I need a trolley with a six-axis collaborative arm that feeds blanks to small lathes and mills. Our buyers are machining shops that run it themselves and pay for every repair. One person should roll it from machine to machine, so at most 140 kg, 600 mm wide and 850 mm long without the arm. Back at a machine it must find its taught places within 0.5 mm. The floors are concrete and we may fix things to them, up to 5 kN pull per fixing and nothing over 50 mm high left behind.

The arm carries 5 kg on the tool flange besides its gripping gear, 800 mm out from its upright axis, at spindle heights of 1,000 to 1,200 mm. Joints run at 180°/s. The flange is ISO 9409-1-50-4-M6, because shops own tools for it. Blanks are round, 12 to 18 mm, up to 1 kg, and it should swap a finished part for a blank in one visit to the chuck. The trolley carries 40 kg of blanks. It gets coolant drips all day, a 230 V 16 A socket and 6 bar air. People walk up to it without a fence, so ISO 10218-1 and ISO/TS 15066 apply. A shop's own fitter should change a dead joint drive in two hours with hand tools.

We'll build 300 a year and they have to cost us under €19,000 each, so no dear tooling and as few different spares as you can manage. We're a sheet metal and machining shop, and buy in castings and mouldings. Two limits: our boring head stops at 100 mm, and the deburring drum takes nothing longer than about 200 mm.

## Design

**1. What loads the machine**

Three cases matter: holding the load at full stretch, a hard start, and an emergency stop on the brakes. I size the arm for 5 kg on top of the grippers. Those come to about 2.8 kg with their block and valve. At 915 mm from the shoulder axis this load alone asks 7.8 × 9.81 × 0.915 = 70 N m. With the links, the shoulder holds about 134 N m in its worst pose, the elbow 60 and the wrist 19. These are estimates, still to be tested.

**2. Keeping a light trolley upright**

A brake stop in the worst pose asks for an estimated 4.7 kN of hold-down near the cabinet's middle. Ballast there would weigh 4,700 / 9.81 = 480 kg, far over 140 kg. Outriggers would fill the gangway.

So each machine gets two floor studs, 220 mm apart and 43 mm high. Two coned sockets under the trolley drop over them and fix position and angle. An M12 × 240 screw then enters the rear stud crosswise and draws the trolley down. One sensor sees the stud, another the screw's head. Without both, the motors get no power, because the arm stands behind the rear feet and mustn't run undocked.

**3. Two wheels and a tilt, not four castors**

Castors would carry the sockets level into the studs. With two 250 mm wheels at the rear, the user tilts the trolley by the handle. The dock tube runs 18 mm above the floor, and its rear socket lies 232 mm ahead of the axle. It clears a 43 mm stud at asin(25/232), a little over 6°. Set down, it stands on four levelling feet, with the wheels just touching the floor.

The column stands at the rear, which leaves the deck free for blanks. Its top is at 1,011 mm, so the shoulder axis lies at 1,160 mm, among the spindle heights.

**4. Two joint drives for six axes**

Six tailored drives would mean six spares. One size throughout would put the large drive in the wrist: its main bought parts weigh 2.48 kg against 0.72. Three of them, at least 763 mm out, add 3 × 1.76 × 9.81 × 0.763 = 40 N m, and the shoulder would pass its rating. So there are two cartridges, one for J1 to J3 and one for J4 to J6.

| | J1 to J3 | J4 to J6 |
|---|---|---|
| Highest holding torque, 5 kg at the tool face (estimate) | 134 N m | 19 N m |
| Motor × 100 × 0.8, rated / peak | 140 / 197 N m | 24 / 48 N m |
| Gear, mean / repeated / stop | 140 / 204 / 369 N m | 51 / 70 / 143 N m |
| Brake × 100 | 300 N m | 60 N m |

J1 carries no weight about its upright axis, but shares the drive. At 180°/s the motor turns at 3,000 rpm, and 0.13 N m/A gives 0.13 × 314 = 41 V, under the 48 V supply. Each output runs in a crossed roller bearing. The one at J1 is tilted by the whole arm: 134 N m across its 76 mm circle is a couple of 1.8 kN. The supplier has to confirm its life.

Our boring head shapes the large joint. The link's bore on the output flange is 100 mm. The cartridge is 106 mm across, so its mouth is milled to 106.5 mm as clearance, and a bored 89 mm ledge behind it does the centring.

**5. Cables inside, but separable**

An outside hose would catch on machine doors and limit the turns. Every joint therefore has a bore, 18.9 or 11.1 mm, for six cores round a 4 mm air hose. A single hose through the arm would have to be drawn out for each repair, so five unions split it. Every link has its own plugged leads, with a service loop wherever two links part.

**6. Links from sand castings**

Links milled from solid waste metal and can't enclose the cables in one piece. Die casting needs dear tools for 300 a year. I choose sand-cast A356 with cored rooms, and machine little beyond the mouths and seats. The upper arm is alike at both ends. Its cable slot is the weak place: an estimated 58 MPa at the repeated peak, against a fatigue limit of about 60. A crack there would drop the arm on someone, so the walls round the slot must be thickened, by an amount to be worked out and fatigue-tested, and their weight added to the shoulder's sum.

**7. Swapping parts in one visit**

One gripper would have to put the finished part down before fetching the blank. Two grippers sit at 90° on one block, and half a turn of J6 changes them over. Each finger has a 120° vee. At 4 bar a jaw presses 133 N, which puts 77 N on each of four flanks; at a friction of 0.15 that holds 46 N along the bar, against 10 N of blank at rest; what a brake stop adds has still to be worked out. Closed-centre valves with check valves keep the blank held if power or air fails.

**8. Coolant and bystanders**

A moulded band closes each joint and presses a lip on the next link. Under the deck's cable slot hangs a closed trough, and foam seals the deck round the column. The trough has no drain yet: dripped on all day, it would fill and spill over inside the shell, so it needs one. Contact is sensed from motor current: six torque sensors would hurt the cost target. At 180°/s the stretched arm's flange would strike at 3.14 × 0.915 = 2.9 m/s, so safety scanners must slow it before anyone comes into reach, to a speed set by contact tests. They add cost, and their places and fields have still to be worked out.

**9. Making it at 300 a year**

- Frame, deck, shells and column skin: laser-cut steel, bent, rolled or welded. No form tools.
- Column core and dock tube: sawn box section with milled openings.
- Edges: connector plate, pendant holder, tray lugs, arm base, gripper block and fingers are tumbled. Floor plate, deck and top plate exceed the drum and are chamfered on the mill; shells, skin and the tube's ends are broken by hand.
- Flanges, housings and shafts: turned. Output flanges are 7075-T6, housings 6061-T6, shafts hardened 42CrMo4.
- Arm covers: moulded ABS. Joint bands: moulded NBR.
- Bought: gears, bearings, motors, brakes, encoders, controller, pendant, grippers, valve, wheels and feet.

**10. Assembly and repair**

1. Weld sockets and lock guide into the dock tube, then weld the frame, tap and coat it.
2. Fit feet, lock, sensors, axle, wired connector plate, controller and wheels; then shells, skin and deck.
3. Fit top plate, handle and pendant.
4. Build the cartridges on the bench and screw them into their links.
5. Bolt the arm's base to the top plate, then join the links from there outward: plug the lead, couple the hose, push the links together at the key pin, fit the radial screws and roll the band over them.
6. Fit covers and grippers, calibrate, test the stop.

For a dead drive at J1 to J5 the fitter rolls back the band, takes out 16 or 12 radial screws and parts plug and union. At J6 the grippers come off instead. With its flange off, the cartridge unscrews from its link; in the upper arm its leads are first unplugged under the cover. Mains parts sit on a plate at the column's back, so the cabinet stays shut in daily use.

**11. Check against the brief**

The model below still lacks the changes to upper arm, speed near people, wrist motor, tray, trough and reach limit; all six hold up its release.

- Width 600 mm: met, 514 over the wheels' end screws.
- Length 850 mm: met, 761 from deck lip to stop button.
- Mass 140 kg: to be weighed with all changes. Without them it is an estimated 120 kg, nearly 100 of it the trolley; if that is 10% low, 8 kg are left for scanners, tray, thicker walls and wrist motors.
- Rolled by one person: not shown. The pull on the handle that tilts it, with 40 kg of blanks aboard, must be worked out and then tried.
- Reach 800 mm: met. With the tool flange facing down, the blank lies 236 mm below the wrist. At a spindle height of 1,200 the arm then reaches √(763.5² − 276²) + 151.5 = 863 mm, and at 1,000 it reaches 911.
- 5 kg besides the grippers: not met at the wrist, and to be tested at the shoulder 800 mm out; at full stretch it is too much for the shoulder with the load in one gripper (see the end). Even 800 mm out, 132 of 140 N m is thin, and needs a gear efficiency of 132 / 175 = 75%.
- 180°/s: to be tested under load; without load the voltage suffices.
- Blanks of 12 to 18 mm, swapped in one visit: met, with two grippers, vees for 11 to 20 mm and tips that open to 2 × (0.5 + 2 + 8) = 21 mm. The blanks' 1 kg: to be tested, since an 18 mm steel bar of that mass is 500 mm long and levers on fingers 23 mm wide.
- 40 kg on the deck: met for the load, not yet for keeping round blanks in place. Eight M4 screws carry it to the shells, and six more with two studs carry it on to the frame, 50 N each. The tray for the blanks, which three lugs on the deck locate, is not included, but must be, with a nest for each blank: loose ones would roll as the trolley tilts, and the arm has no camera to find them. Its layers have still to be worked out: an opened finger reaches 48 mm from the blank's axis, so 18 mm blanks must lie 48 + 9 = 57 mm apart, and a single layer falls far short of 40 kg.
- Taught places within 0.5 mm: to be tested, since the socket bores are welded in.
- 5 kN per fixing: 4.7 kN estimated, to be tested. Height 50 mm: met, 43.
- Tool flange: met, four M6 on a 50 mm circle round a 31.5 mm recess. 230 V 16 A and 6 bar: met, with a 10 A mains fuse and a regulator for 0 to 6 bar.
- Coolant: not met until the trough has a drain, then to be tested. ISO 10218-1: to be tested. ISO/TS 15066: not met until scanners slow the arm near people, then to be tested.
- Two-hour drive change: to be tested.
- €19,000: not costed. Two cartridge sizes, sand castings, laser-cut sheet and no torque sensors serve it.

The wrist motor is also tight. At 16 kPa of gap shear, fair for a shut, uncooled motor, it keeps up about 22 N m, not its rated 24. The wrist needs 19 with the 5 kg centred at the tool face, but about 23 if their centre lies 100 mm beyond it, which the motor can't hold for long. A load in one gripper lies there and 110 mm to the side as well, 352 mm from the wrist's tilt axis instead of 201: 19 + 5 × 9.81 × 0.151 = 26 N m. So J4 to J6 need a motor that keeps up 30 N m at the joint. A wider rotor in the same stator doesn't give it: 34 mm across instead of 29, it leaves 68% of the copper's section, and at equal heat keeps up 22 × √0.68 × 34 / 29 = 21 N m. At the same shear the iron must be about 13 × 30 / 22 = 18 mm long instead of 13. The longer cartridge, and room for it in the links, have still to be worked out. At full stretch the same lever would bring the shoulder to 134 + 7 = 141 N m, over its rated 140. With the flange 800 mm out, as asked, it holds about 141 − 7.8 × 9.81 × 0.115 = 132 N m, so I rate the 5 kg for 800 mm, and the controller must let the flange go no further out with them, a limit that isn't in the model yet. The weight of the new motors and thicker walls has still to be added to both sums.

design.py (build123d, millimetres) builds the pieces and their assembly, and ends with product, the parts list, where each made piece names the folder of its shop programs. Its other words: bodies: what moves as one, the first standing still; joins: how the copies of a body hold; joints: a tree, each at 0 in the pose drawn; couples: gears, screws, belts and cables; cables: drawn only; order: each copy with the way it comes from, and how far; show: about six seconds of the product at work; carries: the load of its use; yearly: how many are made in a year; spec: the ratings, loads, sizes and flows of such a product; drives: what moves each axis; tools: tool points with their payload. Part 1 of 4:

FILE: design.py
"""Machine-tending trolley with a six-axis collaborative arm and a double gripper."""

import math
from bisect import bisect_left
from functools import cache
from itertools import accumulate
from types import SimpleNamespace as Sizes

from build123d import *


# ---------------------------------------------------------------- trolley
CAB_W, CAB_L, CAB_R, CAB_Z = 372, 608, 55, 48
SHELL_T, SEAM, SHELL_HOLE = 2, 1, 5
PLATE_BREAK, HAND_BREAK = 0.5, 0.3  # cut edges are broken: on plates by the chamfer mill, on rolled sheet and sawn tube by hand
# Behind the wheel a shell is notched from below, for the axle and for a stud, so that it lifts off
AXLE_NOTCH, AXLE_NOTCH_TURN, STUD_NOTCH, STUD_D, STUD_PLAY = 32, 20, 5.5, 5, 0.3
DECK_Z, DECK_T, DECK_LIP, DECK_GAP = 485, 6, 4, 3
SLOT_X, SLOT_L, SLOT_W = -138, 262, 50
TROUGH_SCREWS = [(-93, y) for y in (-82, 0, 82)]
TROUGH_T, TROUGH_L, TROUGH_X, TROUGH_DEEP, TROUGH_LIP = 2, 270, (-82, -109, -167), 38, 14
STRIP_T = 4.3
LUG_L, LUG_H, LUG_TENON, LUG_PLAY = 34, 17, 16, 0.5
LUG_SPOTS = [(0, -287), (120, 224), (-120, 224)]
FLOOR_T, FLOOR_PLAY = 12, 0.5
RAIL_T, RAIL_H, RAIL_HOLE, RAIL_END = 6, 25, 8, 14
SIDE_SCREWS, FRONT_SCREWS = (-198, 0, 198), (-66, 66)
FEET = [(x, y) for y in (-220, 184) for x in (151, -151)]
DOCK_W, DOCK_H, DOCK_T, DOCK_R, DOCK_END = 100, 30, 3, 6, 301
DOCK_FRONT = -250
# Each machine has two studs of tempered 42CrMo4, anchored in the floor for a pull of 5 kN: shank 18, ball-faced head 20 g6 at 43 above the floor, the front one relieved fore and aft.
# The trolley is wheeled over them tilted and set down, and two coned sockets in the dock tube drop onto them and find the taught place again.
# With the feet set, the lock screw goes down a cross hole of 13 to the rear stud's axis, into a 90 degree seat which lies 0.5 low, and draws the trolley down with about 2 kN at 8 N m.
# One sensor sees that stud and one the screw's head, which leaves its face before the tip leaves the stud; without both the motors get no power.
DOCK_STUDS, DOCK_BORE, DOCK_LEAD, DOCK_SEAT, WELD_PLAY = (20, -200), 20, 8, 48, 0.3
LOCK_D, LOCK_L, LOCK_TRAVEL, GUIDE_Y, GUIDE_BAR = 12, 240, 10, 243, 24
SENSOR_D, SENSOR_PITCH, SENSOR_L, SENSOR_FACE, SENSOR_CABLE = 12, 1, 60, 10.2, 5
SENSOR_PORTS = [(x, 197.5) for x in (88, 110)]
COLUMN_Y, COLUMN_BACK, SKIN_T = 213, 294, 2
CORE_W, CORE_D, CORE_T, CORE_R, CAP_T = 120, 80, 6, 10, 12
CORE_PORT, CORE_PORT_X, CORE_PORT_Z, AIR_INLET_Z, AIR_INLET_D = 25, 21, 210, 250, 14
# The connector plate covers a window in the core's back. It is wired on the bench, and comes out on the slack of its cables.
PANEL_Z, PANEL_T, PANEL_SIZE, WINDOW = 360, 4, (100, 130, 7), (72, 100, 9)
PANEL_SCREWS = [(x, y) for x in (43, -43) for y in (57, -57)]
PANEL_PARTS = {"inlet": (16, -18, 27), "switch": (22, -17, -27), "fuse": (14, 20, -27), "socket": (20, 18, 27)}  # thread, x, and depth below the plate's middle
PANEL_DEEP, PANEL_THREAD, PANEL_FLAT, PANEL_PLAY, PANEL_NUT = 24, 10, 1, 0.3, 4
CLIP_X, CLIP_Z, CLIP_BORE, CLIP_T, CLIP_W, CLIP_FOOT = 50, 780, 10, 1.5, 12, 14
PENDANT_PORT, PENDANT_PORT_Z = 14, 450
EAR_Z, EAR_Y, EAR_R, EAR_SLOT_Y, EAR_SLOT_IN, EAR_SLOT = (582, 780), 331, 14, 320, 26, (24, 7)
KNOB_Y, KNOB_Z, KNOB_HOLE = 270, (585, 913), 7
GUSSET_T, GUSSET_W, GUSSET_H, GUSSET_Y, GUSSET_TIP = 8, 85, 280, 226, 20
BRACKET_X, BRACKET_W, WHEEL_PLAY = 166, 48, 0.5
TOP_Z, TOP_T, TOP_W, TOP_Y, TOP_R = 1011, 12, 160, (133, 378), 60
TOP_SCREWS = [(x, y) for y in (190, 236) for x in (28, -28)]
TOP_PINS, TOP_PIN, TOP_WASHER = [(0, COLUMN_Y + y) for y in (47, -47)], (8, 20), (8.4, 16, 1.6)  # the dowels carry the base joint's torque into the column
TOP_PORT, TOP_PORT_Y, PORT_BORE = 24, 208, 19
WHEEL_D, WHEEL_W, WHEEL_X, AXLE_Y, AXLE_D, HUB_L, SPACER_D, AXLE_THREAD = 250, 56, 225, 252, 20, 50, 28, 17
HANDLE_Y, HANDLE_Z, HANDLE_D, HANDLE_L, HANDLE_WALL, GRIP_D, GRIP_L = 350, 982, 22, 392, 2, 32, 99
BLOCK_T, BLOCK_L, BLOCK_H, BLOCK_X, BLOCK_PITCH = 16, 56, 36, 70, 38
HOLDER_T, HOLDER_W, HOLDER_Y, HOLDER_FOOT = 4, 176, (352, 410), 930
HOLDER_SCREWS = [(x, 366) for x in (45, -45)]
PENDANT_W, PENDANT_T, PENDANT_Z, PENDANT_CUT = 286, 26, (815, 1039), (70, 24)
PENDANT_SCREWS = [(way * x, z) for x, z in ((34, 1031), (95, 985), (83, 897)) for way in (1, -1)] + [(0, 823)]
PENDANT_LATCH, PENDANT_LATCH_AT = (10, 13), (6, 903)
PENDANT_BULGE, PENDANT_GRIP, PENDANT_GRIP_AT = (118, 6, 10), (26, 3, 38), (103, 925)
HOOK_X, HOOK_Z, HOOK_NECK, HOOK_HEAD, HOOK_T, HOOK_PLAY, HOOK_LIFT = 75, 984, 8, 14, 3, 0.5, 45
PENDANT_CABLE_X = -100
REEL_W, REEL_T, REEL_Z, REEL_GAP, REEL_POSTS, REEL_POST_D = 90, 6, (525, 815), 28, (590, 750), 36
CONTROL, CONTROL_Y, CONTROL_FOOT = (268, 475, 365), -55, 10
EARTH_STUD, EARTH_EYE, EARTH_WASHER = (-60, 198), 0.8, 0.6
CONTROL_SCREWS = [(x, y) for y in (-160, 110) for x in (147, -147)]

FLOOR_Z, DECK_UNDER, TOP_UNDER = CAB_Z + FLOOR_T, DECK_Z - DECK_T, TOP_Z - TOP_T
CORE_TOP, CORE_Y = TOP_UNDER - CAP_T, COLUMN_BACK - CORE_D / 2
RAIL_Z = (FLOOR_Z, DECK_UNDER - RAIL_H)
SHELL_SCREW_Z = [z + RAIL_HOLE for z in RAIL_Z]
# The lower side rails hang upside down in notches of the floor plate, so that the controller's door swings over them.
SIDE_RAIL_X, LOW_RAIL_TOP = CAB_W / 2 - SHELL_T - RAIL_T, SHELL_SCREW_Z[0] + RAIL_HOLE
DOCK_Z, LOCK_Y = CAB_Z - DOCK_H / 2, DOCK_STUDS[0] + LOCK_L
SENSOR_Y = (DOCK_STUDS[0], LOCK_Y + 3)
SKIN_Z = (DECK_UNDER - 9, TOP_UNDER - 0.5)
SHELL_REAR, SHELL_TOP = CORE_W / 2 + SKIN_T + 1, DECK_UNDER - 0.5
AXLE_Z, AXLE_L = WHEEL_D / 2, 2 * (WHEEL_X + WHEEL_PLAY) + HUB_L
SPACER_L = WHEEL_X - HUB_L / 2 - BRACKET_X - GUSSET_T - WHEEL_PLAY

# ---------------------------------------------------------------- arm
BASE_TO_J2, UPPER_ARM, FOREARM, WRIST_OFFSET, J4_TO_J6, J5_TO_TOOL = 149, 425, 338.5, 170.5, 151.5, 132.5
POSE = (-52.5, 19.5, -118.5, -29.5, 6, 20)
J1_SEAM, J2_SEAM, J5_SEAM, FOREARM_OFFSET, GAP = 49, 94, 79, 20, 1
WRIST_D, ELBOW_BLEND = 81, 10
WALL, CAST_R = 4, 4
BASE_D, BASE_RIM, BASE_CONE, BASE_PCD, BASE_BOLTS, SCALLOP_W, SCALLOP_R = 140, 7, 33, 127, 8, 28, 6.5
DOWEL_PHASE, DOWEL_DEEP, PIN_TIGHT, DOWEL_FLOAT = 22.5, 8, 0.02, 1
DOWEL_TIGHT = 6 - PIN_TIGHT
HUB_D, HUB_DEEP, BAR_W, BAR_Z, BAR_FLARE, NECK_R, EDGE_R, DRAFT = 117, 96, 65, -58, 18, 55, 12, 2
COVER_H, COVER_END, COVER_T, COVER_BOSS, COVER_SPOT = 20, 74, 2.5, 9, (8.4, 1.2)
COVER_SCREWS = [(-27, 33.5), (-27, -33.5), (54, 22), (54, -22)]
SHELF_T, SHELF_END, SHELF_SLOT, GASKET_T, GASKET_GAP, GASKET_W = 7, 79, (66, 24, 11), 2, 1.6, 4
SHELF_BORE, SHELF_BORE_X = 100, -8  # each shelf runs on into its hub as a crescent, which keeps the open rim round under the bar's pull
NECK_WALL, NECK_TAPER = 8, (85, 130)  # the bar's sides are thicker beside the covers' steps, and run out between these distances from a hub
COVER_GASKET_T = 2.5  # closed-cell NBR foam, soft enough for the ABS cover to squeeze it all round
# Tool face to ISO 9409-1-50-4-M6.
TOOL_H, TOOL_FACE, TOOL_PCD, TOOL_RECESS, TOOL_THREAD, TOOL_DOWEL_AT = 25, 63, 50, 31.5, 9.5, 45

# The two joint cartridges: diameters, and stations along the axis from the mouth of the link
# The gear's long cup reaches forward through the output bearing, into the nose of its inner ring. A seal is given by its outside and its width.
# The small cartridge is centred by its rings in the link's mouth, the large one by its motor's case in the ledge.
LARGE = Sizes(
    name="Large", skin=114, wall=106, bore=106, mouth_play=0.5, spigot=100, rim=80, seat=110, z_band=15, radial=4, radial_n=16, radial_l=12, z_radial=9.5, key=6, z_key=5.5,
    screw=4, pcd=97, n=16, screw_l=45, z_head=-4.5, tie_l=35, race=76, roller=2, register=82, nose=70, ring_bore=28, out=6, out_pcd=42, out_n=12, out_l=16,
    pitch=64, boss=54, pilot=80, tube=21, tube_bore=18.9, shaft_bore=22, journal=25, collar=28, bearing=37, inner=28.8, lip=34, nest=43, width=7,
    nose_seal=(78, 4), shaft_seal=(32, 4), tube_seal=(29, 4), stator=85, air_gap=56, ledge=89, case_play=0.1, brake=62, brake_pcd=54, small=3, post_pcd=69, post_af=5.5,
    lead=3.5, encoder=36, board=76, bush=24, plug_w=16, plug_r=33, pin_y=5.6, pin_hole=2.2, amps=30, core=2.8, socket=24,
    z_socket=32, z_flange=22, z_nose=17, z_cup=12, z_boss=6, z_cross=-11, z_wave=(-12, -22), z_spline=-25, z_plate=-28, z_ledge=-41, z_room=-51,
    z_stator=(-31.5, -35.5, -60.5, -64.5), z_wall=-65.5, z_back=-73.5)
SMALL = Sizes(
    name="Small", skin=77, wall=73, bore=68, mouth_play=0, spigot=64, rim=54, seat=73, z_band=11, radial=3, radial_n=12, radial_l=10, z_radial=7, key=3, z_key=4,
    screw=3, pcd=61, n=6, screw_l=35, z_head=-3.5, tie_l=25, race=50, roller=1.5, register=55, nose=48, ring_bore=16, out=4, out_pcd=23, out_n=8, out_l=12,
    pitch=43, boss=33, pilot=48, tube=13, tube_bore=11.1, shaft_bore=14, journal=17, collar=19, bearing=26, inner=19.9, lip=23.5, nest=30, width=5,
    nose_seal=(53, 2.5), shaft_seal=(23, 3), tube_seal=(19, 3), stator=50, air_gap=30, ledge=55.5, case_play=1.5, brake=39, brake_pcd=33, small=2.5, post_pcd=44, post_af=4,
    lead=2.5, encoder=23, board=54, bush=15, plug_w=12, plug_r=22.5, pin_y=4.2, pin_hole=1.7, amps=20, core=2.2, socket=15,
    z_socket=20, z_flange=13, z_nose=9, z_cup=6, z_boss=1, z_cross=-9, z_wave=(-15, -21), z_spline=-24, z_plate=-27, z_ledge=-31, z_room=-40,
    z_stator=(-30.5, -33.5, -46.5, -49.5), z_wall=-50.5, z_back=-56.5)
PILOT_H, FLANGE_Z, TIE_Z, SPRING_T, SINK, LIP_T, LIP_TIGHT = 1.5, 1, -5, 1, 0.25, 1, 0.8
BRAKE_T, POST_H, BOARD_T, PLUG_H, PLUG_L, SOCKET_SHANK = 10, 16, 1.6, 6, 7, 10
PIN_L, PIN_OUT = {3: 10, 4: 12, 6: 14}, 3  # a dowel's length by its diameter, and how far it stands out of a ledge
PLAY, SPIGOT_PLAY, PRESS, BOND, STRETCH = 0.03, 0.04, 0.04, 0.05, 1.022
POST_AT, TUBE_PLUG_AT, MOTOR_LEAD_AT, BRAKE_LEAD_AT, SET_SCREW_AT = 60, 120, 240, 270, 240
RING_HUB, RING_LIP, RING_PLAY, HUB_WALL, TONGUE_X, TONGUE_H, BRAKE_PLUG_H = 4.5, 1.5, 1, 4, 3, 4.5, 3.5
BUSH_RIM, BAND_PRESS = 0.6, 0.4
ROTOR_YOKE, ROTOR_HUB, ROTOR_WEB = 45, 34, 5  # the large rotor: bore of its yoke, outside of its hub, and the web between them
# The hose lies on a joint's axis, and the cores round it. Each link's length of hose has a union, beside the link's leads
BUS_D, FINE_D, HOSE_D, HOSE_BEND, UNION_D, UNION_L = 3.5, 1.1, 4, 12.5, 8.4, 24
HOSE_LOOP_AT, FOREARM_UNION, COLUMN_UNION_Z = 240, (6, -9, 2), 958
ELBOW_UNION = (14, 2 * HOSE_BEND * math.sin(math.radians(HOSE_LOOP_AT)), -4)
for s in (LARGE, SMALL):
    s.z_seal = s.z_spline + PILOT_H - s.shaft_seal[1]
    s.z_front, s.z_rear = s.z_seal - LIP_T - SPRING_T, s.z_back + s.width
    s.z_brake, s.z_board = s.z_back - BRAKE_T, s.z_back - POST_H
    s.z_parts, s.z_ring = s.z_board - BOARD_T, s.z_board - BOARD_T - 4.5
    s.z_spigot, s.z_end = s.z_nose - 0.5, s.z_ring - RING_HUB
    s.z_tube, s.z_roller = s.z_spigot - LIP_T, (s.z_cross + PILOT_H + 0.3 - s.nose_seal[1]) / 2
    s.end, s.mouth, s.case, s.rib_bore = s.journal - 0.5, s.bore + s.mouth_play, s.ledge - s.case_play, s.board + 3
    s.wire_pitch, s.wire_hole = s.lead + 0.3, s.lead / 2 - 0.05
    s.tie_at, s.head_r, s.lead_r = 180 / s.n, s.encoder / 2 - 1.5, min(s.stator, s.board) / 2 - 1.75 - (s.lead + 0.5) / 2

FORE_LEG, WRIST_1_LEG = J2_SEAM - FOREARM_OFFSET, WRIST_OFFSET - J2_SEAM - GAP
# Ball-cornered elbows: size, barrel, outer corner, and the legs that hold the cartridge (along z) and take the flange (along x); how far the hose's loop lies past the corner.
SHOULDER = Sizes(size=LARGE, d=LARGE.skin, corner=44, drive=BASE_TO_J2 - J1_SEAM, plain=J2_SEAM - GAP, hose_loop=30)
WRIST_1 = Sizes(size=SMALL, d=WRIST_D, corner=WRIST_D / 2, drive=J5_SEAM, plain=WRIST_1_LEG, hose_loop=16.5)
WRIST_2 = Sizes(size=SMALL, d=WRIST_D, corner=WRIST_D / 2, drive=J5_TO_TOOL - TOOL_H, plain=J4_TO_J6 - J5_SEAM - GAP, hose_loop=16.5)
# Forearm sections: x and z on the mouths' side, x and z on the back, half width.
FOREARM_ROWS = [
    (57, FORE_LEG - GAP, -57, FORE_LEG - GAP, 57), (57, 54, -58, 22, 57.5), (58, 39, -58, -22, 58), (70, 31, -22, -48, 54),
    (86, 30, 26, -43, 33), (112, 30, 90, -30, 28), (170, 30, 170, -30, 28), (238, 30, 252, -30, 28), (274, 30, 310, -37, 29),
    (291, 31, 355, -41, 40), (298, 38, 379, -17, 41), (298, 50, 379, 18, 41), (300, FORE_LEG, 377, FORE_LEG, 38.5)]

# ---------------------------------------------------------------- double gripper
DISC_D, DISC_T, DISC_PILOT, HOSE_BORE = 95, 8, 20, 12
VEE_L, VEE_W, VEE_H, VEE_RIDGE, VEE_ANGLE, VEE_SEAT, VEE_FLOOR = 124, 64, 60, 20, 45, 46, 14
GRIPPER, GRIPPER_SCREWS = (80, 44, 36), [(x, y) for x in (22, -22) for y in (17.5, -17.5)]
AIR_PORTS, AIR_D, AIR_DEEP = [(6, -10), (-6, -10)], 3, 9
AIR_SEAL, SEAL_SEAT = (4, 1.5), (7.2, 1.15)  # O-ring's bore and cord, and its recess
TOOL_LANES = [(2.2, HOSE_D), (-2.4, BUS_D)]  # x and diameter of the hose and the valve's cable in the block
JAW_STROKE, JAW_Z = 8, 38
FINGER_X, FINGER_H, FINGER_W, FINGER_HOLES, FINGER_FLOOR = (0.5, 40), 72, (28, 22), (18, 33), 22
# Cross vee for round blanks of 11 to 20, and the tip set back and chamfered to let them in
NOTCH_Z, NOTCH_DEEP, NOTCH_ANGLE, TIP_BACK, TIP_LEAD = 58, 5.5, 120, 2, 4
VALVE, VALVE_Z, VALVE_SCREWS, VALVE_PLUGS, VALVE_OVERRIDE = (96, 22, 44), 8, [(14, 20), (-14, 20)], (4, -4), (10, 6.5)

CLEAR = {2.5: 2.9, 3: 3.4, 4: 4.5, 5: 5.5, 6: 6.6, 8: 9}
PITCH = {2.5: 0.45, 3: 0.5, 4: 0.7, 5: 0.8, 6: 1, 8: 1.25, 12: 1.75}
HEAD = {2.5: 4.5, 3: 5.5, 4: 7, 5: 8.5, 6: 10, 8: 13, 12: 18}
UP, DOWN = (Align.CENTER, Align.CENTER, Align.MIN), (Align.CENTER, Align.CENTER, Align.MAX)


# ---------------------------------------------------------------- sketches and features that pieces share
def broken(profile):
    """Radius and z of a profile of (diameter, z) or (diameter, z, chamfer)."""
    corners, points = [Vector(p[0] / 2, p[1]) for p in profile], []
    for k, (corner, p) in enumerate(zip(corners, profile)):
        sides = (corners[k - 1], corners[(k + 1) % len(corners)])
        points += [corner + (side - corner).normalized() * p[2] for side in sides] if len(p) > 2 else [corner]
    return [(round(p.X, 4), round(p.Y, 4)) for p in points]


def half_section(profile):
    with BuildSketch(Plane.XZ) as sketch:
        Polygon(*broken(profile), align=None)
    return sketch.sketch


def tube_profile(outside, inside, z0, z1, chamfer=0.3):
    return [(d, z, chamfer) for d, z in ((inside, z0), (outside, z0), (outside, z1), (inside, z1))]


def circle_of(pcd, count, z=0, phase=0):
    return [Rot(0, 0, phase + k * 360 / count) * Pos(pcd / 2, 0, z) for k in range(count)]


def ledge_pin_place(s, z):
    """The dowel that clocks a cartridge in its link."""
    return circle_of(s.pcd, 1, z, -s.tie_at)[0]


def key_place(s, d):
    """Where the pin that clocks a link on its flange looks outward from the diameter d."""
    return Pos(d / 2, 0, s.z_key) * Rot(0, 90, 0)


def key_slot(s):
    """The slot for that pin in a link's rim."""
    with BuildPart() as slot:
        with Locations((s.spigot / 2 - 1, 0)):
            Box((s.skin - s.spigot) / 2 + 2, s.key + PLAY, s.z_key + s.key / 2 + 0.5, align=(Align.MIN, Align.CENTER, Align.MIN))
    return slot.part


def radial_places(s, d):
    """Where the radial screws of a joint look outward from the diameter d."""
    return [at * Rot(0, 90, 0) for at in circle_of(d, s.radial_n, s.z_radial, 180 / s.radial_n)]


@cache
def tapped(d, depth):
    """A blind thread down from z = 0, drilled three pitches deeper."""
    core, floor = round(d - PITCH[d] + 0.01, 1), depth + 3 * PITCH[d]
    with BuildPart() as hole:
        revolve(half_section([(0, 0), (d, 0), (d, -depth), (core, -depth), (core, -floor), (0, -floor - 0.3 * core)]), Axis.Z)
    return hole.part


@cache
def drilled(d, depth):
    with BuildPart() as hole:
        revolve(half_section([(0, 0), (d, 0), (d, -depth), (0, -depth - 0.3 * d)]), Axis.Z)
    return hole.part


def dowel_slot_outline(d):
    """It holds a dowel across and lets it float along x, so that the dowel only clocks what a pilot or another dowel has centred."""
    with BuildSketch() as slot:
        SlotOverall(d + PLAY + DOWEL_FLOAT, d + PLAY)
    return slot.sketch


def dowel_slot(d, depth):
    with BuildPart() as slot:
        extrude(dowel_slot_outline(d), depth, dir=(0, 0, -1))
    return slot.part


def rims(faces, count=1):
    """The edges of each face's longest wires."""
    return [edge for face in faces for wire in face.wires().sort_by(SortBy.LENGTH)[-count:] for edge in wire.edges()]


def cut_edges(sheet, thickness):
    """The edges round the two broad sides of a bent sheet."""
    edges = [edge for face in sheet.faces() if face.area > thickness * face.outer_wire().length for edge in face.edges()]
    return [edge for edge in edges if edges.count(edge) == 1]


def countersink_d(d):
    return 2.24 * d + 2 * SINK


@cache
def countersunk(d, mouth, depth):
    with BuildPart() as hole:
        revolve(half_section([(0, 1), (mouth + 2, 1), (d, (d - mouth) / 2), (d, -depth), (0, -depth)]), Axis.Z)
    return hole.part


def blend(rows, pitch=4, fine=200):
    """Rows at even steps on the smooth curve that the given rows control."""
    knots = [rows[0], *([(p + q) / 2 for p, q in zip(a, b)] for a, b in zip(rows[1:-2], rows[2:-1])), rows[-1]]
    spans = zip(knots, rows[1:-1], knots[1:])
    curve = [[(1 - t) ** 2 * p + 2 * t * (1 - t) * c + t * t * q for p, c, q in zip(*span)] for span in spans for t in (k / fine for k in range(fine))] + [rows[-1]]
    run = [0, *accumulate(math.dist(a, b) / math.sqrt(2) for a, b in zip(curve, curve[1:]))]
    count = round(run[-1] / pitch)
    return [curve[bisect_left(run, run[-1] * k / count)] for k in range(count)] + [rows[-1]]


def mirrored_loft(arcs):
    """A solid through half sections that end on the XZ plane, and through their mirror images."""
    side = Shell.make_loft([Wire([arc]) for arc in arcs]).face()
    ends = [Face(Wire([arc, arc.mirror(Plane.XZ)])) for arc in (arcs[0], arcs[-1])]
    return Solid(Shell([side, side.mirror(Plane.XZ), *ends]))


def flow(rows, wall=0):
    """A body that flows round corners in the XZ plane, lofted through oval sections; with a wall, the room inside it."""
    rows, arcs, step = blend(rows), [], math.pi / 10
    for k, row in enumerate(rows):
        a, b = rows[max(k - 1, 0)], rows[min(k + 1, len(rows) - 1)]
        near, far = (Vector(row[i], 0, row[i + 1]) + Vector(b[i + 1] - a[i + 1], 0, a[i] - b[i]).normalized() * wall * side for i, side in ((0, 1), (2, -1)))
        run = math.hypot(b[0] + b[2] - a[0] - a[2], b[1] + b[3] - a[1] - a[3]) / 2
        across = Vector(0, row[4] - wall * math.hypot(1, (b[4] - a[4]) / run), 0)
        points = [(near + far) / 2 + (near - far) / 2 * math.cos(j * step) + across * math.sin(j * step) for j in range(11)]
        arcs.append(Edge.make_spline(points, [across * step, across * -step], parameters=list(range(11)), scale=False))
    return mirrored_loft(arcs)


def elbow_rows(e):
    r, m, k = e.d / 2, e.size.skin / 2, math.tan(math.pi / 8)
    start, middle = r + ELBOW_BLEND * (1 + k), r + ELBOW_BLEND * (1 - k)
    before, after = e.corner * (1 + k) - r, e.corner * (1 - k) - r
    return [(m, e.drive, -m, e.drive, m), (r, start, -r, before, r), (r, middle, -r, after, r),
            (middle, r, after, -r, r), (start, r, before, -r, r), (e.plain, m, e.plain, -m, m)]


def elbow_mouths(e):
    """The cartridge's mouth and the flange's mouth: size, and the frame of the joint in the link."""
    return [(e.size, Pos(0, 0, e.drive))], [(e.size, Pos(e.plain + GAP, 0, 0) * Rot(0, -90, 0))]


UPPER_MOUTHS = [(LARGE, Pos(0, 0, 0)), (LARGE, Pos(UPPER_ARM, 0, 0) * Rot(0, 0, 180))], []
FOREARM_MOUTHS = [(SMALL, Pos(FOREARM, 0, FORE_LEG) * Rot(0, 0, 180))], [(LARGE, Pos(0, 0, FORE_LEG) * Rot(180, 0, 0))]


def room_end(s):
    """What lies above the room behind a mouth, with the fillet to the link's wall."""
    r = s.wall / 2 + 0.7
    with BuildPart() as end:
        with BuildSketch(Plane.XZ):
            Polygon((0, 0), (r - CAST_R, 0), (r - CAST_R, -CAST_R), (r + 1, -CAST_R), (r + 5, 0), (r + 8, 0), (r + 8, 60), (0, 60), align=None)
            with Locations((r - CAST_R, -CAST_R)):
                Circle(CAST_R, mode=Mode.SUBTRACT)
        revolve(axis=Axis.Z)
    return end.part


def flow_room(rows, mouths):
    """The room in a flowing link, which ends at the ledge of each mouth."""
    drives, plains = mouths
    with BuildPart() as room:
        add(flow(rows, WALL))
        for s, at in drives:
            add(at * Pos(0, 0, s.z_room) * room_end(s), mode=Mode.SUBTRACT)
        for s, at in plains:
            add(at * Pos(0, 0, s.z_band + WALL) * Rot(180, 0, 0) * room_end(s), mode=Mode.SUBTRACT)
    return room.part


def drive_mouth(s):
    """What is machined out of a link for a cartridge: the mouth, and a ledge with its threads and dowel hole. The bore that centres the cartridge is H7."""
    edge = (s.ledge, s.z_ledge, 0.5) if s is LARGE else (s.ledge, s.z_ledge)
    with BuildPart() as cut:
        revolve(half_section([(0, 1), (s.mouth + 3, 1), (s.mouth, -0.5), (s.mouth, s.z_ledge), edge, (s.ledge, s.z_room - 1), (0, s.z_room - 1)]), Axis.Z)
        with Locations(circle_of(s.pcd, s.n, s.z_room - 1)):
            Cylinder(s.screw / 2, s.z_ledge - s.z_room + 2, align=UP)
        with Locations(ledge_pin_place(s, s.z_room - 1)):
            Cylinder((s.screw - PIN_TIGHT) / 2, s.z_ledge - s.z_room + 2, align=UP)
    return cut.part


def plain_mouth(s):
    """What is machined off a link for an output flange: H7 bore, shoulder, band seat, key slot and countersunk holes."""
    with BuildPart() as cut:
        revolve(half_section([(0, 0), (s.spigot + 3, 0), (s.spigot, GAP + 0.5), (s.spigot, s.z_band), (s.spigot - 8, s.z_band), (s.spigot - 8, s.z_band + WALL + 1), (0, s.z_band + WALL + 1)]), Axis.Z)
        revolve(half_section([(s.seat, 0), (s.skin + 6, 0), (s.skin + 6, s.z_band), (s.seat, s.z_band)]), Axis.Z)
        with Locations(radial_places(s, s.seat)):
            add(countersunk(CLEAR[s.radial], countersink_d(s.radial), 7))
        add(key_slot(s))
    return cut.part


def machined_link(skin, room, mouths):
    with BuildPart() as link:
        add(skin)
        add(room, mode=Mode.SUBTRACT)
        for cut, places in zip((drive_mouth, plain_mouth), mouths):
            for s, at in places:
                add(at * cut(s), mode=Mode.SUBTRACT)
    return link.part


# ---------------------------------------------------------------- links
def base_profile(stock=0):
    s, top, shoulder = LARGE, J1_SEAM - GAP, J1_SEAM - LARGE.z_band
    return [(s.spigot - 8, 0, 0.5), (BASE_D, 0, 0.5), (BASE_D, BASE_RIM), (s.skin, BASE_CONE), (s.skin, shoulder), (s.seat, shoulder),
            (s.seat, top, 0.3), (s.spigot - 2 * stock, top, 0.5 + stock), (s.spigot - 2 * stock, shoulder), (s.spigot - 8, shoulder, 0.3)]


BASE_MOUTH = Pos(0, 0, J1_SEAM) * Rot(180, 0, 0)
SCALLOP_IN = LARGE.skin / 2 + 0.5
BASE_HOLE, BASE_SLOT = (at * Rot(180, 0, 0) for at in circle_of(BASE_PCD, 2, 0, DOWEL_PHASE))


def make_base():
    with BuildPart() as base:
        revolve(half_section(base_profile()), Axis.Z)
        with BuildSketch(Plane.XY.offset(BASE_RIM)):
            with PolarLocations(SCALLOP_IN + SCALLOP_W / 2, BASE_BOLTS):
                RectangleRounded(SCALLOP_W, SCALLOP_W, SCALLOP_R)
        extrude(amount=BASE_CONE, mode=Mode.SUBTRACT)
        with PolarLocations(BASE_PCD / 2, BASE_BOLTS):
            Hole(CLEAR[6] / 2)
        add(BASE_HOLE * drilled(6, DOWEL_DEEP), mode=Mode.SUBTRACT)
        add(BASE_SLOT * dowel_slot(6, DOWEL_DEEP), mode=Mode.SUBTRACT)
        with Locations([BASE_MOUTH * at for at in radial_places(LARGE, LARGE.seat)]):
            add(countersunk(CLEAR[LARGE.radial], countersink_d(LARGE.radial), 7), mode=Mode.SUBTRACT)
        add(BASE_MOUTH * key_slot(LARGE), mode=Mode.SUBTRACT)
    return base.part


def make_elbow(e):
    return machined_link(flow(elbow_rows(e)), flow_room(elbow_rows(e), elbow_mouths(e)), elbow_mouths(e))


def make_shoulder():
    return make_elbow(SHOULDER)


def make_inner_wrist():
    return make_elbow(WRIST_1)


def make_outer_wrist():
    return make_elbow(WRIST_2)


def make_forearm():
    return machined_link(flow(FOREARM_ROWS), flow_room(FOREARM_ROWS, FOREARM_MOUTHS), FOREARM_MOUTHS)


NECK_X = math.sqrt((HUB_D / 2 + NECK_R) ** 2 - (BAR_W / 2 + NECK_R) ** 2)


def upper_bar(wall=0):
    """The bar of the upper arm, which flares into both hubs; with a wall, the room inside it."""
    arcs, first, count, lean = [], 33, 30, math.tan(math.radians(DRAFT))
    for k in range(count + 1):
        x = first + (UPPER_ARM - 2 * first) * k / count
        near = min(x, UPPER_ARM - x)
        half = BAR_W / 2 + NECK_R - 0.3 - math.sqrt((NECK_R + wall) ** 2 - max(NECK_X - near, 0) ** 2)
        if wall:
            run_out = min(max((near - NECK_TAPER[0]) / (NECK_TAPER[1] - NECK_TAPER[0]), 0), 1)
            half -= (NECK_WALL - wall) * math.cos(run_out * math.pi / 2) ** 2
        back, belly = -HUB_DEEP - COVER_H + wall, BAR_Z - wall + BAR_FLARE * (max(100 - near, 0) / (100 - first)) ** 2
        side = [(half - lean * abs(z + HUB_DEEP), z) for z in (back, -HUB_DEEP, belly)]
        line = Wire.make_polygon([(x, 0, back), *((x, y, z) for y, z in side), (x, 0, belly)], close=False)
        for corner, radius in ((side[0], EDGE_R), (side[-1], 2 * EDGE_R)):
            line = line.fillet_2d(radius - wall, line.vertices().sort_by_distance((x, *corner))[:1])
        points = sorted((line @ (j / 20) for j in range(21)), key=lambda p: math.atan2(p.Z + HUB_DEEP, p.Y))
        arcs.append(Edge.make_spline(points, [(0, way * line.length / 20, 0) for way in (1, -1)], parameters=list(range(21)), scale=False))
    return mirrored_loft(arcs)


def upper_arm_skin():
    """Hubs and bar, before the covers' seats are cut."""
    with BuildPart() as skin:
        add(upper_bar())
        with Locations([at * Pos(0, 0, -HUB_DEEP - 3) for _, at in UPPER_MOUTHS[0]]):
            Cone(HUB_D / 2, LARGE.skin / 2, HUB_DEEP + 3, align=UP)
    return skin.part


def upper_arm_room():
    """The room in hubs and bar, less the shelves and ribs that take the covers' screws."""
    r, deep = HUB_D / 2 - WALL - 1, HUB_DEEP + LARGE.z_room
    with BuildPart() as hub:
        with Locations((0, 0, LARGE.z_room)):
            Cylinder(r, deep - SHELF_T, align=DOWN)
        chamfer(hub.edges().sort_by(Axis.Z)[-1], 3)
        fillet(hub.edges().sort_by(Axis.Z)[0], CAST_R)
        with BuildSketch(Plane.XY.offset(SHELF_T + CAST_R - HUB_DEEP)):
            Circle(r)
            with Locations((SHELF_BORE_X, 0)):
                Circle(SHELF_BORE / 2, mode=Mode.INTERSECT)
        extrude(amount=-SHELF_T - CAST_R - 8)
    with BuildPart() as room:
        add(upper_bar(WALL))
        for _, at in UPPER_MOUTHS[0]:
            with Locations(at * Pos(SHELF_END, 0, SHELF_T - HUB_DEEP)):
                Box(80, 2 * HUB_D, 40, align=(Align.MAX, Align.CENTER, Align.MAX), mode=Mode.SUBTRACT)
            with Locations(at * Pos(0, 0, LARGE.z_room)):
                Cylinder(LARGE.skin / 2 - 2, 40, align=UP, mode=Mode.SUBTRACT)
            add(at * hub.part)
            with BuildSketch(Plane(at * Pos(0, 0, LARGE.z_back - 3))):
                for x, y in COVER_SCREWS[:2]:
                    SlotCenterPoint((1.2 * x, 1.2 * y), (x, y), COVER_BOSS)
            extrude(amount=-40, mode=Mode.SUBTRACT)
            with BuildSketch(Plane(at * Pos(0, 0, SHELF_T - HUB_DEEP))):
                with Locations(COVER_SCREWS[2:]):
                    Circle(COVER_BOSS / 2 + 0.5)
            extrude(amount=-20, mode=Mode.SUBTRACT)
            with BuildSketch(Plane(at * Pos(0, 0, SHELF_T + 2 - HUB_DEEP))):
                RectangleRounded(2 * SHELF_SLOT[0], *SHELF_SLOT[1:])
                split(bisect_by=Plane.YZ)
            extrude(amount=-SHELF_T - 10)
    return room.part


def make_upper_arm():
    with BuildPart() as arm:
        add(machined_link(upper_arm_skin(), upper_arm_room(), UPPER_MOUTHS))
        for _, at in UPPER_MOUTHS[0]:
            with Locations(at * Pos(COVER_END + 0.5, 0, -HUB_DEEP)):
                Box(2 * HUB_D, 2 * HUB_D, 40, align=(Align.MAX, Align.CENTER, Align.MAX), mode=Mode.SUBTRACT)
            with Locations([at * Pos(x, y, -HUB_DEEP) * Rot(180, 0, 0) for x, y in COVER_SCREWS]):
                add(tapped(4, 12.5), mode=Mode.SUBTRACT)
            with Locations(at * Pos(0, 0, LARGE.z_back - 2)):  # the ribs are milled back to clear the board
                Cylinder(LARGE.rib_bore / 2, HUB_DEEP + LARGE.z_back, align=DOWN, mode=Mode.SUBTRACT)
        steps = [face for face in arm.faces().filter_by(Plane.YZ) for _, at in UPPER_MOUTHS[0] if abs(face.center().X - (at * Pos(COVER_END + 0.5, 0)).position.X) < 0.01]
        chamfer([edge for edge in rims(steps) if edge.geom_type != GeomType.LINE], HAND_BREAK)
    return arm.part


def teardrop(inset=0):
    """The outline of a cover: the hub's circle, which runs into the bar's width."""
    r, half, neck, end = HUB_D / 2 - inset, BAR_W / 2 - inset, NECK_R + inset, COVER_END - inset
    tangent = Vector(NECK_X, half + neck).normalized() * r
    last = min(NECK_X, end - 1)
    waist = half + neck - math.sqrt(neck ** 2 - (NECK_X - last) ** 2)
    with BuildSketch() as sketch:
        with BuildLine():
            RadiusArc((end, waist), tangent, neck)
            ThreePointArc(tangent, (-r, 0), (tangent.X, -tangent.Y))
            RadiusArc((tangent.X, -tangent.Y), (end, -waist), neck)
            Line((end, -waist), (end, waist))
        make_face()
    return sketch.sketch


def cover_body(wall=0):
    """The outside of a cover above its rim; with a wall, the room inside it."""
    with BuildPart() as body:
        extrude(Pos(0, 0, GASKET_GAP) * teardrop(wall), COVER_H - GASKET_GAP - wall, dir=(0, 0, 1), taper=DRAFT)
        fillet(body.faces().sort_by(Axis.Z)[-1].edges().sort_by(Axis.X)[:-1], EDGE_R - wall)
        if wall:  # the end wall is rounded on its inside only, since its outside runs flush into the bar
            end = body.faces().filter_by(GeomType.PLANE).sort_by(Axis.X)[-1]
            fillet(end.edges().sort_by(Axis.Z)[1:], wall / 2)
    return body.part


def cover_bosses():
    r, root = COVER_BOSS / 2, COVER_H - COVER_T
    with BuildPart() as boss:
        with BuildSketch(Plane.XZ) as section:
            Polygon((0, 0), (r - 0.3, 0), (r, root), (r + 1.2, root), (r + 1.2, root + 0.5), (0, root + 0.5), align=None)
            fillet(section.vertices().sort_by_distance((r, root))[0], 1)
        revolve(axis=Axis.Z)
    return [Pos(x, y) * boss.part for x, y in COVER_SCREWS]


def cover_holes():
    spot, floor = COVER_SPOT[0], COVER_H - COVER_SPOT[1]
    with BuildPart() as hole:
        revolve(half_section([(0, 0), (CLEAR[4], 0), (CLEAR[4] + 0.5, floor), (spot, floor), (spot + 0.4, COVER_H + 1), (0, COVER_H + 1)]), Axis.Z)
    return [Pos(x, y) * hole.part for x, y in COVER_SCREWS]


def make_cover():
    with BuildPart() as cover:
        add(cover_body())
        add(cover_body(COVER_T), mode=Mode.SUBTRACT)
        add(cover_bosses())
        add(cover_holes(), mode=Mode.SUBTRACT)
    return cover.part


def make_gasket():
    with BuildPart() as gasket:
        with BuildSketch():
            add(teardrop(0.3))
            add(teardrop(0.3 + GASKET_W), mode=Mode.SUBTRACT)
        extrude(amount=COVER_GASKET_T, dir=(0, 0, 1))
    return gasket.part


# ---------------------------------------------------------------- made pieces of a joint cartridge
def motor_housing_profile(s):
    """The rear bearing is the fixed one: its outer ring lies between the housing's lip and the brake."""
    flange, winding = s.bore - 0.1, s.stator - 3
    return [(s.stator, s.z_plate, 0.5), (flange, s.z_plate, 0.3), (flange, s.z_ledge, 0.7), (s.case, s.z_ledge), (s.case, s.z_back, 0.5),
            (s.bearing, s.z_back, 0.3), (s.bearing, s.z_rear), (s.lip, s.z_rear, 0.2), (s.lip, s.z_wall, 0.2), (winding, s.z_wall),
            (winding, s.z_stator[2]), (s.stator, s.z_stator[2])]


def make_motor_housing(s):
    with BuildPart() as housing:
        revolve(half_section(motor_housing_profile(s)), Axis.Z)
        with Locations(circle_of(s.pcd, s.n, s.z_ledge)):
            Cylinder(CLEAR[s.screw] / 2, s.z_plate - s.z_ledge, align=UP, mode=Mode.SUBTRACT)
        with Locations(*circle_of(s.pcd, 2, s.z_ledge, s.tie_at), ledge_pin_place(s, s.z_ledge)):
            Cylinder(s.screw / 2, s.z_plate - s.z_ledge, align=UP, mode=Mode.SUBTRACT)
        with Locations(circle_of(s.brake_pcd, 3) + circle_of(s.post_pcd, 3, 0, POST_AT)):
            Hole(s.small / 2)
        with Locations(circle_of(2 * s.lead_r, 1, 0, MOTOR_LEAD_AT)):
            Hole((s.lead + 0.5) / 2)
    return housing.part


def bearing_plate_profile(s):
    """The shaft's seal lies before a lip; behind it the front bearing floats against the wave spring."""
    flange, front, back, pilot = s.bore - 0.1, s.z_spline + PILOT_H, s.z_front - s.width, s.z_stator[0] + 1
    seal, lip, spring = s.shaft_seal[0], s.journal + 4, s.z_seal - LIP_T
    return [(seal, front, 0.3), (s.pilot - PLAY, front, 0.4), (s.pilot - PLAY, s.z_spline), (flange, s.z_spline, 0.3), (flange, s.z_plate, 0.3),
            (s.stator - PLAY, s.z_plate), (s.stator - PLAY, pilot, 0.5), (s.nest, pilot), (s.nest, back, 0.3), (s.bearing, back, 0.3), (s.bearing, spring),
            (lip, spring, 0.2), (lip, s.z_seal, 0.2), (seal, s.z_seal)]


def make_bearing_plate(s):
    with BuildPart() as plate:
        revolve(half_section(bearing_plate_profile(s)), Axis.Z)
        with Locations(circle_of(s.pcd, s.n) + circle_of(s.pcd, 2, 0, s.tie_at)):
            Hole(CLEAR[s.screw] / 2)
    return plate.part


def shaft_steps(s):
    """Diameter, from and to: wave generator's seat, journal, rotor's seat, journal, seat of brake hub and encoder."""
    stations = (s.z_wave[0], s.z_wave[1] - 0.5, s.z_front - s.width, s.z_rear, s.z_back + 0.5, s.z_board + 1.5)
    return list(zip((s.end + PRESS, s.journal + 0.01, s.collar, s.journal + 0.01, s.end + PRESS), stations, stations[1:]))

def rotor_shaft_profile(s, stock=0):
    outside = [(d + 2 * stock, z) for d, *ends in shaft_steps(s) for z in ends]
    return [(s.shaft_bore, outside[0][1]), (*outside[0], 0.4 + stock), *outside[1:-1], (*outside[-1], 0.4 + stock), (s.shaft_bore, outside[-1][1])]


def make_rotor_shaft(s):
    with BuildPart() as shaft:
        revolve(half_section(rotor_shaft_profile(s)), Axis.Z)
    return shaft.part


def cable_tube_profile(s):
    return [(s.tube_bore, s.z_end), (s.tube, s.z_end, 0.3), (s.tube, s.z_tube, 0.3), (s.tube_bore, s.z_tube)]


def make_cable_tube(s):
    with BuildPart() as tube:
        revolve(half_section(cable_tube_profile(s)), Axis.Z)
    return tube.part


def tube_bush_profile(s):
    """Carries the tube's rear end, and so centres the output encoder on its read head. It is bonded into the board on a mandrel, and keeps the bore that it was turned to."""
    bore, seat, rim, front, back = s.tube + 2 * PLAY, s.bush - 2 * BOND, s.bush + 0.8, s.z_board + 0.8, s.z_parts - BUSH_RIM
    return [(bore, front, 0.3), (seat, front, 0.3), (seat, s.z_parts), (rim, s.z_parts), (rim, back, 0.1), (bore, back, 0.2)]


def make_tube_bush(s):
    with BuildPart() as bush:
        revolve(half_section(tube_bush_profile(s)), Axis.Z)
    return bush.part


def flange_hub(s):
    """The side of a flange that caps the output bearing's nose, from the hole for the flange plug outward."""
    return [(s.socket + 0.5, s.z_flange, 0.3), (s.socket + 0.5, s.z_nose, 0.3), (s.nose, s.z_nose), (s.nose, FLANGE_Z, 0.5)]


def output_places(s, z):
    """The dowel that clocks a flange on its gear, and the screws."""
    pin, *screws = circle_of(s.out_pcd, s.out_n, z)
    return [pin], screws


def output_holes(s):
    """Diameters and places of the holes for them in the output bearing."""
    return list(zip((s.out - PIN_TIGHT, CLEAR[s.out]), output_places(s, s.z_flange)))


def hub_cuts(s):
    """Through a flange's web: the dowel's slot and the screws' holes."""
    (pin,), screws, web = *output_places(s, s.z_flange), s.z_flange - s.z_nose
    with BuildPart() as cuts:
        add(pin * dowel_slot(s.out, web))
        with Locations(screws):
            Cylinder(CLEAR[s.out] / 2, web, align=DOWN)
    return cuts.part


def output_flange_profile(s):
    spigot = s.spigot - SPIGOT_PLAY
    return [*flange_hub(s), (spigot, FLANGE_Z, 0.3), (spigot, s.z_band, 0.7), (s.rim, s.z_band), (s.rim, s.z_flange, 0.5)]


def make_output_flange(s):
    with BuildPart() as flange:
        revolve(half_section(output_flange_profile(s)), Axis.Z)
        add(hub_cuts(s), mode=Mode.SUBTRACT)
        with Locations(radial_places(s, s.spigot)):
            add(tapped(s.radial, s.radial_l - 3), mode=Mode.SUBTRACT)
        with Locations(key_place(s, s.spigot)):
            Hole((s.key - PIN_TIGHT) / 2, (s.spigot - s.nose) / 2 + 1)
    return flange.part


def tool_flange_profile():
    s, step = SMALL, TOOL_H - 6
    return [*flange_hub(s), (s.seat, FLANGE_Z, 0.5), (s.seat, s.z_band), (s.skin - 1, s.z_band, 0.3), (s.skin - 1, step, 1), (TOOL_FACE, step), (TOOL_FACE, TOOL_H, 0.5),
            (TOOL_RECESS, TOOL_H, 0.5), (TOOL_RECESS, s.z_flange)]


def make_tool_flange():
    with BuildPart() as flange:
        revolve(half_section(tool_flange_profile()), Axis.Z)
        add(hub_cuts(SMALL), mode=Mode.SUBTRACT)
        with Locations(circle_of(TOOL_PCD, 4, TOOL_H)):
            add(tapped(6, TOOL_THREAD), mode=Mode.SUBTRACT)
        with Locations(circle_of(TOOL_PCD, 1, TOOL_H, TOOL_DOWEL_AT)):
            add(drilled(6, DOWEL_DEEP), mode=Mode.SUBTRACT)
    return flange.part


def band_profile(s):
    """Its greased lip runs on the face of the other link, and is drawn into it."""
    tight, lip = round(s.seat / STRETCH, 1), s.skin - 3.5
    return [(tight, GAP), (lip - 0.5, -BAND_PRESS), (lip + 0.5, -BAND_PRESS), (s.skin, GAP / 2), (s.skin, s.z_band), (tight, s.z_band)]


def make_band(s):
    with BuildPart() as band:
        revolve(half_section(band_profile(s)), Axis.Z)
    return band.part


def make_board(s):
    with BuildPart() as board:
        with BuildSketch():
            Circle(s.board / 2)
            Circle(s.bush / 2, mode=Mode.SUBTRACT)
            with PolarLocations(s.post_pcd / 2, 3, POST_AT):
                Circle((s.small + 0.2) / 2, mode=Mode.SUBTRACT)
            with Locations([Rot(0, 0, -angle) * Pos(s.plug_r, way * s.pin_y) for angle in (0, TUBE_PLUG_AT) for way in (1, -1)]):
                Circle(s.pin_hole / 2, mode=Mode.SUBTRACT)
            with Locations([Rot(0, 0, -MOTOR_LEAD_AT) * Pos(s.lead_r, k * s.wire_pitch) for k in (-1, 0, 1)]):
                Circle(s.wire_hole / 2, mode=Mode.SUBTRACT)
        extrude(amount=BOARD_T)
    return board.part


# ---------------------------------------------------------------- bought pieces of a joint cartridge
# Gear and output bearing are ordered with common bolt circles and pilots. Teeth, the cam's oval, balls, rollers and the spring's waves are drawn as plain rings
# The flat faces round the grease room are closed with liquid gasket, which isn't drawn
def turned(profile, holes=()):
    """A bought round piece; holes: diameter, and the places that they run down from."""
    with BuildPart() as piece:
        revolve(half_section(profile), Axis.Z)
        for d, places in holes:
            with Locations(places):
                Cylinder(d / 2, 60, align=DOWN, mode=Mode.SUBTRACT)
    return piece.part


def ring_holes(s):
    return [(CLEAR[s.screw], circle_of(s.pcd, s.n) + circle_of(s.pcd, 2, 0, s.tie_at))]


def roller_row(s, d):
    return [(d, s.z_roller - s.roller), (d + 2 * s.roller, s.z_roller), (d, s.z_roller + s.roller)]


def make_outer_ring(s):
    d, bore, recess, (seal, wide) = s.bore - PLAY, s.race + 0.4, s.z_cross + PILOT_H + 0.3, s.nose_seal
    profile = [(seal, 0), (d, 0, 0.3), (d, s.z_cross, 0.5), (s.register, s.z_cross, 0.3), (s.register, recess), (bore, recess), *roller_row(s, bore), (bore, -wide), (seal, -wide)]
    with BuildPart() as ring:
        add(turned(profile, ring_holes(s)))
        with Locations(circle_of(s.pcd, s.n, s.z_head) + circle_of(s.pcd, 2, TIE_Z, s.tie_at)):
            Cylinder(HEAD[s.screw] / 2 + 0.2, 10, align=UP, mode=Mode.SUBTRACT)
    return ring.part


def make_inner_ring(s):
    d, nose, room, step = s.race + 0.3, s.nose - PLAY, s.pitch + 1.5, -s.nose_seal[1] - 0.2
    return turned([(s.ring_bore, s.z_nose), (nose, s.z_nose, 0.5), (nose, step), (d, step), *roller_row(s, d)[::-1], (d, s.z_cross), (room, s.z_cross, 0.3),
                   (room, s.z_cup), (s.ring_bore, s.z_cup, 0.3)], output_holes(s))


def make_lip_seal(shaft, outside, width):
    """Its lip is drawn into the shaft that it runs on, and its body solid"""
    return turned([(shaft + 1, 0), (outside + 0.1, 0, 0.2), (outside + 0.1, width, 0.2), (shaft + 1, width), (shaft - LIP_TIGHT, width / 2)])


def make_circular_spline(s):
    d, free, spigot, recess = s.bore - PLAY, s.race + 2, s.register - PLAY, s.z_spline + PILOT_H + 0.3
    return turned([(free, s.z_cross + PILOT_H), (spigot, s.z_cross + PILOT_H, 0.3), (spigot, s.z_cross), (d, s.z_cross, 0.3), (d, s.z_spline, 0.5), (s.pilot, s.z_spline, 0.5),
                   (s.pilot, recess), (s.pitch + 0.6, recess), (s.pitch + 0.6, s.z_wave[0]), (free, s.z_wave[0])], ring_holes(s))


def make_flexspline(s):
    floor, inside, spigot, seat = s.z_cup - 1, s.pitch - 0.6, s.ring_bore - PLAY, s.tube + BOND
    pin, screws = output_places(s, s.z_cup)
    return turned([(s.tube_bore, s.z_spigot), (spigot, s.z_spigot, 0.3), (spigot, s.z_cup), (s.boss, s.z_cup), (s.boss, floor), (s.pitch + 0.4, floor, 0.5),
                   (s.pitch + 0.4, s.z_wave[1]), (inside, s.z_wave[1]), (inside, floor - 0.6, 0.3), (s.boss, floor - 0.6), (s.boss, s.z_boss),
                   (seat, s.z_boss, 0.3), (seat, s.z_tube), (s.tube_bore, s.z_tube)], [(s.out - PIN_TIGHT, pin), (s.out, screws)])


def make_wave_generator(s):
    """Its hub stops on the shaft's end and holds the seal that runs on the cable tube."""
    (front, back), (seal, wide), d, cam = s.z_wave, s.tube_seal, s.pitch - 0.8, 0.75 * s.pitch
    floor, hub = front + LIP_T, seal + 4
    return turned([(seal, floor + wide, 0.3), (hub, floor + wide, 0.3), (hub, front - 2), (cam, front - 2), (cam, front), (d, front, 0.3), (d, back, 0.3),
                   (s.end, back, 0.3), (s.end, front), (s.shaft_bore, front), (s.shaft_bore, floor), (seal, floor)])


def make_stator(s):
    (a, b, c, d), iron, copper, bore = s.z_stator, s.stator - BOND, s.stator - 4, s.air_gap + 2
    with BuildPart() as stator:
        revolve(half_section([(s.air_gap, b), (iron, b, 0.3), (iron, c, 0.5), (s.air_gap, c)]), Axis.Z)
        with BuildSketch(Plane.XY.offset(d)):
            with PolarLocations((copper + bore) / 4, 18):
                RectangleRounded((copper - bore) / 2 - 0.6, bore * math.pi / 18 - 0.6, 1.5)
        extrude(amount=a - d)
    return stator.part


def make_rotor(s):
    _, front, back, _ = s.z_stator
    with BuildPart() as rotor:
        revolve(half_section(tube_profile(s.air_gap - 1, s.collar + BOND, front, back)), Axis.Z)
        if s is LARGE:  # a cup, whose rim reaches over the front bearing's nest
            web, hub = back + ROTOR_WEB, s.z_front - s.width - 1
            revolve(half_section([(0, front), (ROTOR_YOKE, front), (ROTOR_YOKE, web), (ROTOR_HUB, web), (ROTOR_HUB, hub), (0, hub)]), Axis.Z, mode=Mode.SUBTRACT)
        with Locations(circle_of(s.air_gap - 1, 16, front)):
            Box(4, 0.8, front - back, align=DOWN, mode=Mode.SUBTRACT)
    return rotor.part


def ball_row(s, d):
    """The row of balls, which runs round with the inner ring in the groove of the outer one."""
    return [(d, s.width / 2 + 1.2), (d + 2.4, s.width / 2 + 0.4), (d + 2.4, s.width / 2 - 0.4), (d, s.width / 2 - 1.2)]


def make_bearing_inner(s):
    return turned([(s.inner, 0), (s.journal, 0, 0.3), (s.journal, s.width, 0.3), (s.inner, s.width), *ball_row(s, s.inner)])


def make_bearing_outer(s):
    bore = s.inner + 0.1
    return turned([(bore, 0), (s.bearing, 0, 0.3), (s.bearing, s.width, 0.3), (bore, s.width), *ball_row(s, bore)])


def make_wave_spring(s):
    return turned(tube_profile(s.bearing - 0.6, s.lip - 2, s.z_front, s.z_front + SPRING_T, 0.1))


def make_brake_magnet(s):
    bore, room, z = s.inner + 0.4, s.brake_pcd - s.small - 1.5, s.z_brake
    return turned([(s.lip, s.z_back), (s.brake, s.z_back, 0.3), (s.brake, z, 0.3), (bore, z), (bore, z + 1.5), (room, z + 1.5), (room, z + 3.6), (bore, z + 3.6),
                   (bore, s.z_back - 1), (s.lip, s.z_back - 1)], [(CLEAR[s.small], circle_of(s.brake_pcd, 3, s.z_back))])


def make_brake_disc(s):
    """Its hub holds the rear bearing's inner ring against the shaft's collar."""
    hub, disc, z = s.inner - 0.4, s.brake_pcd - s.small - 2, s.z_brake
    return turned([(s.end, s.z_back, 0.3), (hub, s.z_back), (hub, z + 3.5), (disc, z + 3.5), (disc, z + 1.6), (hub, z + 1.6), (hub, z), (s.end, z)])


def make_motor_encoder(s):
    bore, hub = s.end + PRESS + BOND, s.end + 3
    return turned([(bore, s.z_brake, 0.3), (hub, s.z_brake), (hub, s.z_brake - 2), (s.encoder, s.z_brake - 2), (s.encoder, s.z_board + 1.5), (bore, s.z_board + 1.5)])


def set_screw_place(s):
    return Rot(0, 0, SET_SCREW_AT) * Pos(s.tube / 2 + HUB_WALL, 0, s.z_ring - RING_HUB / 2) * Rot(0, 90, 0)


def make_output_encoder(s):
    """It slides on the tube: it is pushed against a 0.5 shim on the read head and locked by its set screw. Its lip stays clear of the tube's end, and guides the leads over it."""
    bore, hub, face, floor = s.tube + BOND, s.tube + 2 * HUB_WALL, s.z_parts - 1.5, s.z_end - RING_PLAY
    lip = floor - RING_LIP
    with BuildPart() as ring:
        revolve(half_section([(bore, face, 0.3), (s.encoder, face, 0.3), (s.encoder, s.z_ring, 0.3), (hub, s.z_ring), (hub, lip, 0.3),
                              (s.tube_bore, lip), (s.tube_bore, floor), (bore, floor)]), Axis.Z)
        fillet(ring.faces().sort_by(Axis.Z)[0].inner_wires()[0].edges(), RING_LIP - 0.2)
        with Locations(set_screw_place(s)):
            Cylinder(1.5, 2 * HUB_WALL + 2, mode=Mode.SUBTRACT)
    return ring.part


def make_encoder_head():
    with BuildPart() as head:
        Box(3, 5, 1, align=UP)
    return head.part


def make_standoff(s):
    with BuildPart() as post:
        with BuildSketch():
            RegularPolygon(s.post_af / 2, 6, major_radius=False, rotation=30)
        extrude(amount=POST_H)
        Cylinder(s.small / 2, 6, align=DOWN)
        with Locations((0, 0, POST_H)):
            Hole(s.small / 2, 7)
    return post.part


def make_board_plug(s):
    """A keyed socket and its plug as one piece; the leads leave along z, past a tongue for a cable tie"""
    with BuildPart() as plug:
        Box(PLUG_L, s.plug_w, PLUG_H, align=UP)
        with Locations((-PLUG_L / 2, 0, PLUG_H)):
            Box(2, 3, 4, mode=Mode.SUBTRACT)
        with Locations((TONGUE_X, 0, PLUG_H - 2)):
            Box(0.9, 6, TONGUE_H + 2, align=(Align.MIN, Align.CENTER, Align.MIN))
    return plug.part


def make_flange_plug(s):
    """A keyed round socket and its plug as one piece, bonded into the front end of the tube; the air hose turns and slides in its middle"""
    shank, end = s.tube_bore - 0.3, s.z_spigot - SOCKET_SHANK
    with BuildPart() as plug:
        add(turned([(0, end), (shank, end, 0.3), (shank, s.z_spigot), (s.socket, s.z_spigot), (s.socket, s.z_socket, 0.5), (0, s.z_socket)]))
        Hole(HOSE_D / 2 + 0.1)
        with Locations((s.socket / 2, 0, s.z_socket)):
            Box(2, 3, 8, mode=Mode.SUBTRACT)
    return plug.part


def make_lead_plug(poles, pitch, high):
    """A keyed socket and its plug as one piece, for the leads of a motor or a brake"""
    with BuildPart() as plug:
        Box(4, poles * pitch + 0.6, high, align=UP)
        chamfer(plug.edges().filter_by(Axis.Z).group_by(Axis.X)[-1], 0.8)
    return plug.part


def make_cable_tie():
    """Round the six cores and the plug's tongue; drawn without its head"""
    with BuildPart() as tie:
        with BuildSketch(Plane.XY.offset(PLUG_H + 0.8)):
            with Locations((TONGUE_X + 0.9 - 3.2, 0)):
                RectangleRounded(8, 12.4, 2.3)
                RectangleRounded(6.4, 10.8, 1.5, mode=Mode.SUBTRACT)
        extrude(amount=2.5)
    return tie.part


def make_hose_union():
    """Its halves turn in each other, and a collet at each end lets the hose go; drawn as one piece"""
    end = [(HOSE_D, UNION_L / 2), (UNION_D - 1, UNION_L / 2, 0.3), (UNION_D - 1, UNION_L / 2 - 2), (UNION_D, UNION_L / 2 - 2, 0.3), (UNION_D, 2), (UNION_D - 2, 1)]
    return turned(end + [(p[0], -p[1], *p[2:]) for p in end[::-1]])


# ---------------------------------------------------------------- double gripper
def adapter_disc_profile():
    spigot, pilot = TOOL_RECESS - PLAY, DISC_PILOT - PLAY
    return [(HOSE_BORE, -4, 0.5), (spigot, -4, 0.5), (spigot, 0), (DISC_D, 0, 1), (DISC_D, DISC_T, 1), (pilot, DISC_T), (pilot, DISC_T + 3, 0.5), (HOSE_BORE, DISC_T + 3, 0.5)]


# The tool's dowel is tapped home in the flange's H7 hole, and clocks disc and block by their slots.
TOOL_DOWEL = circle_of(TOOL_PCD, 1, 0, TOOL_DOWEL_AT)[0]
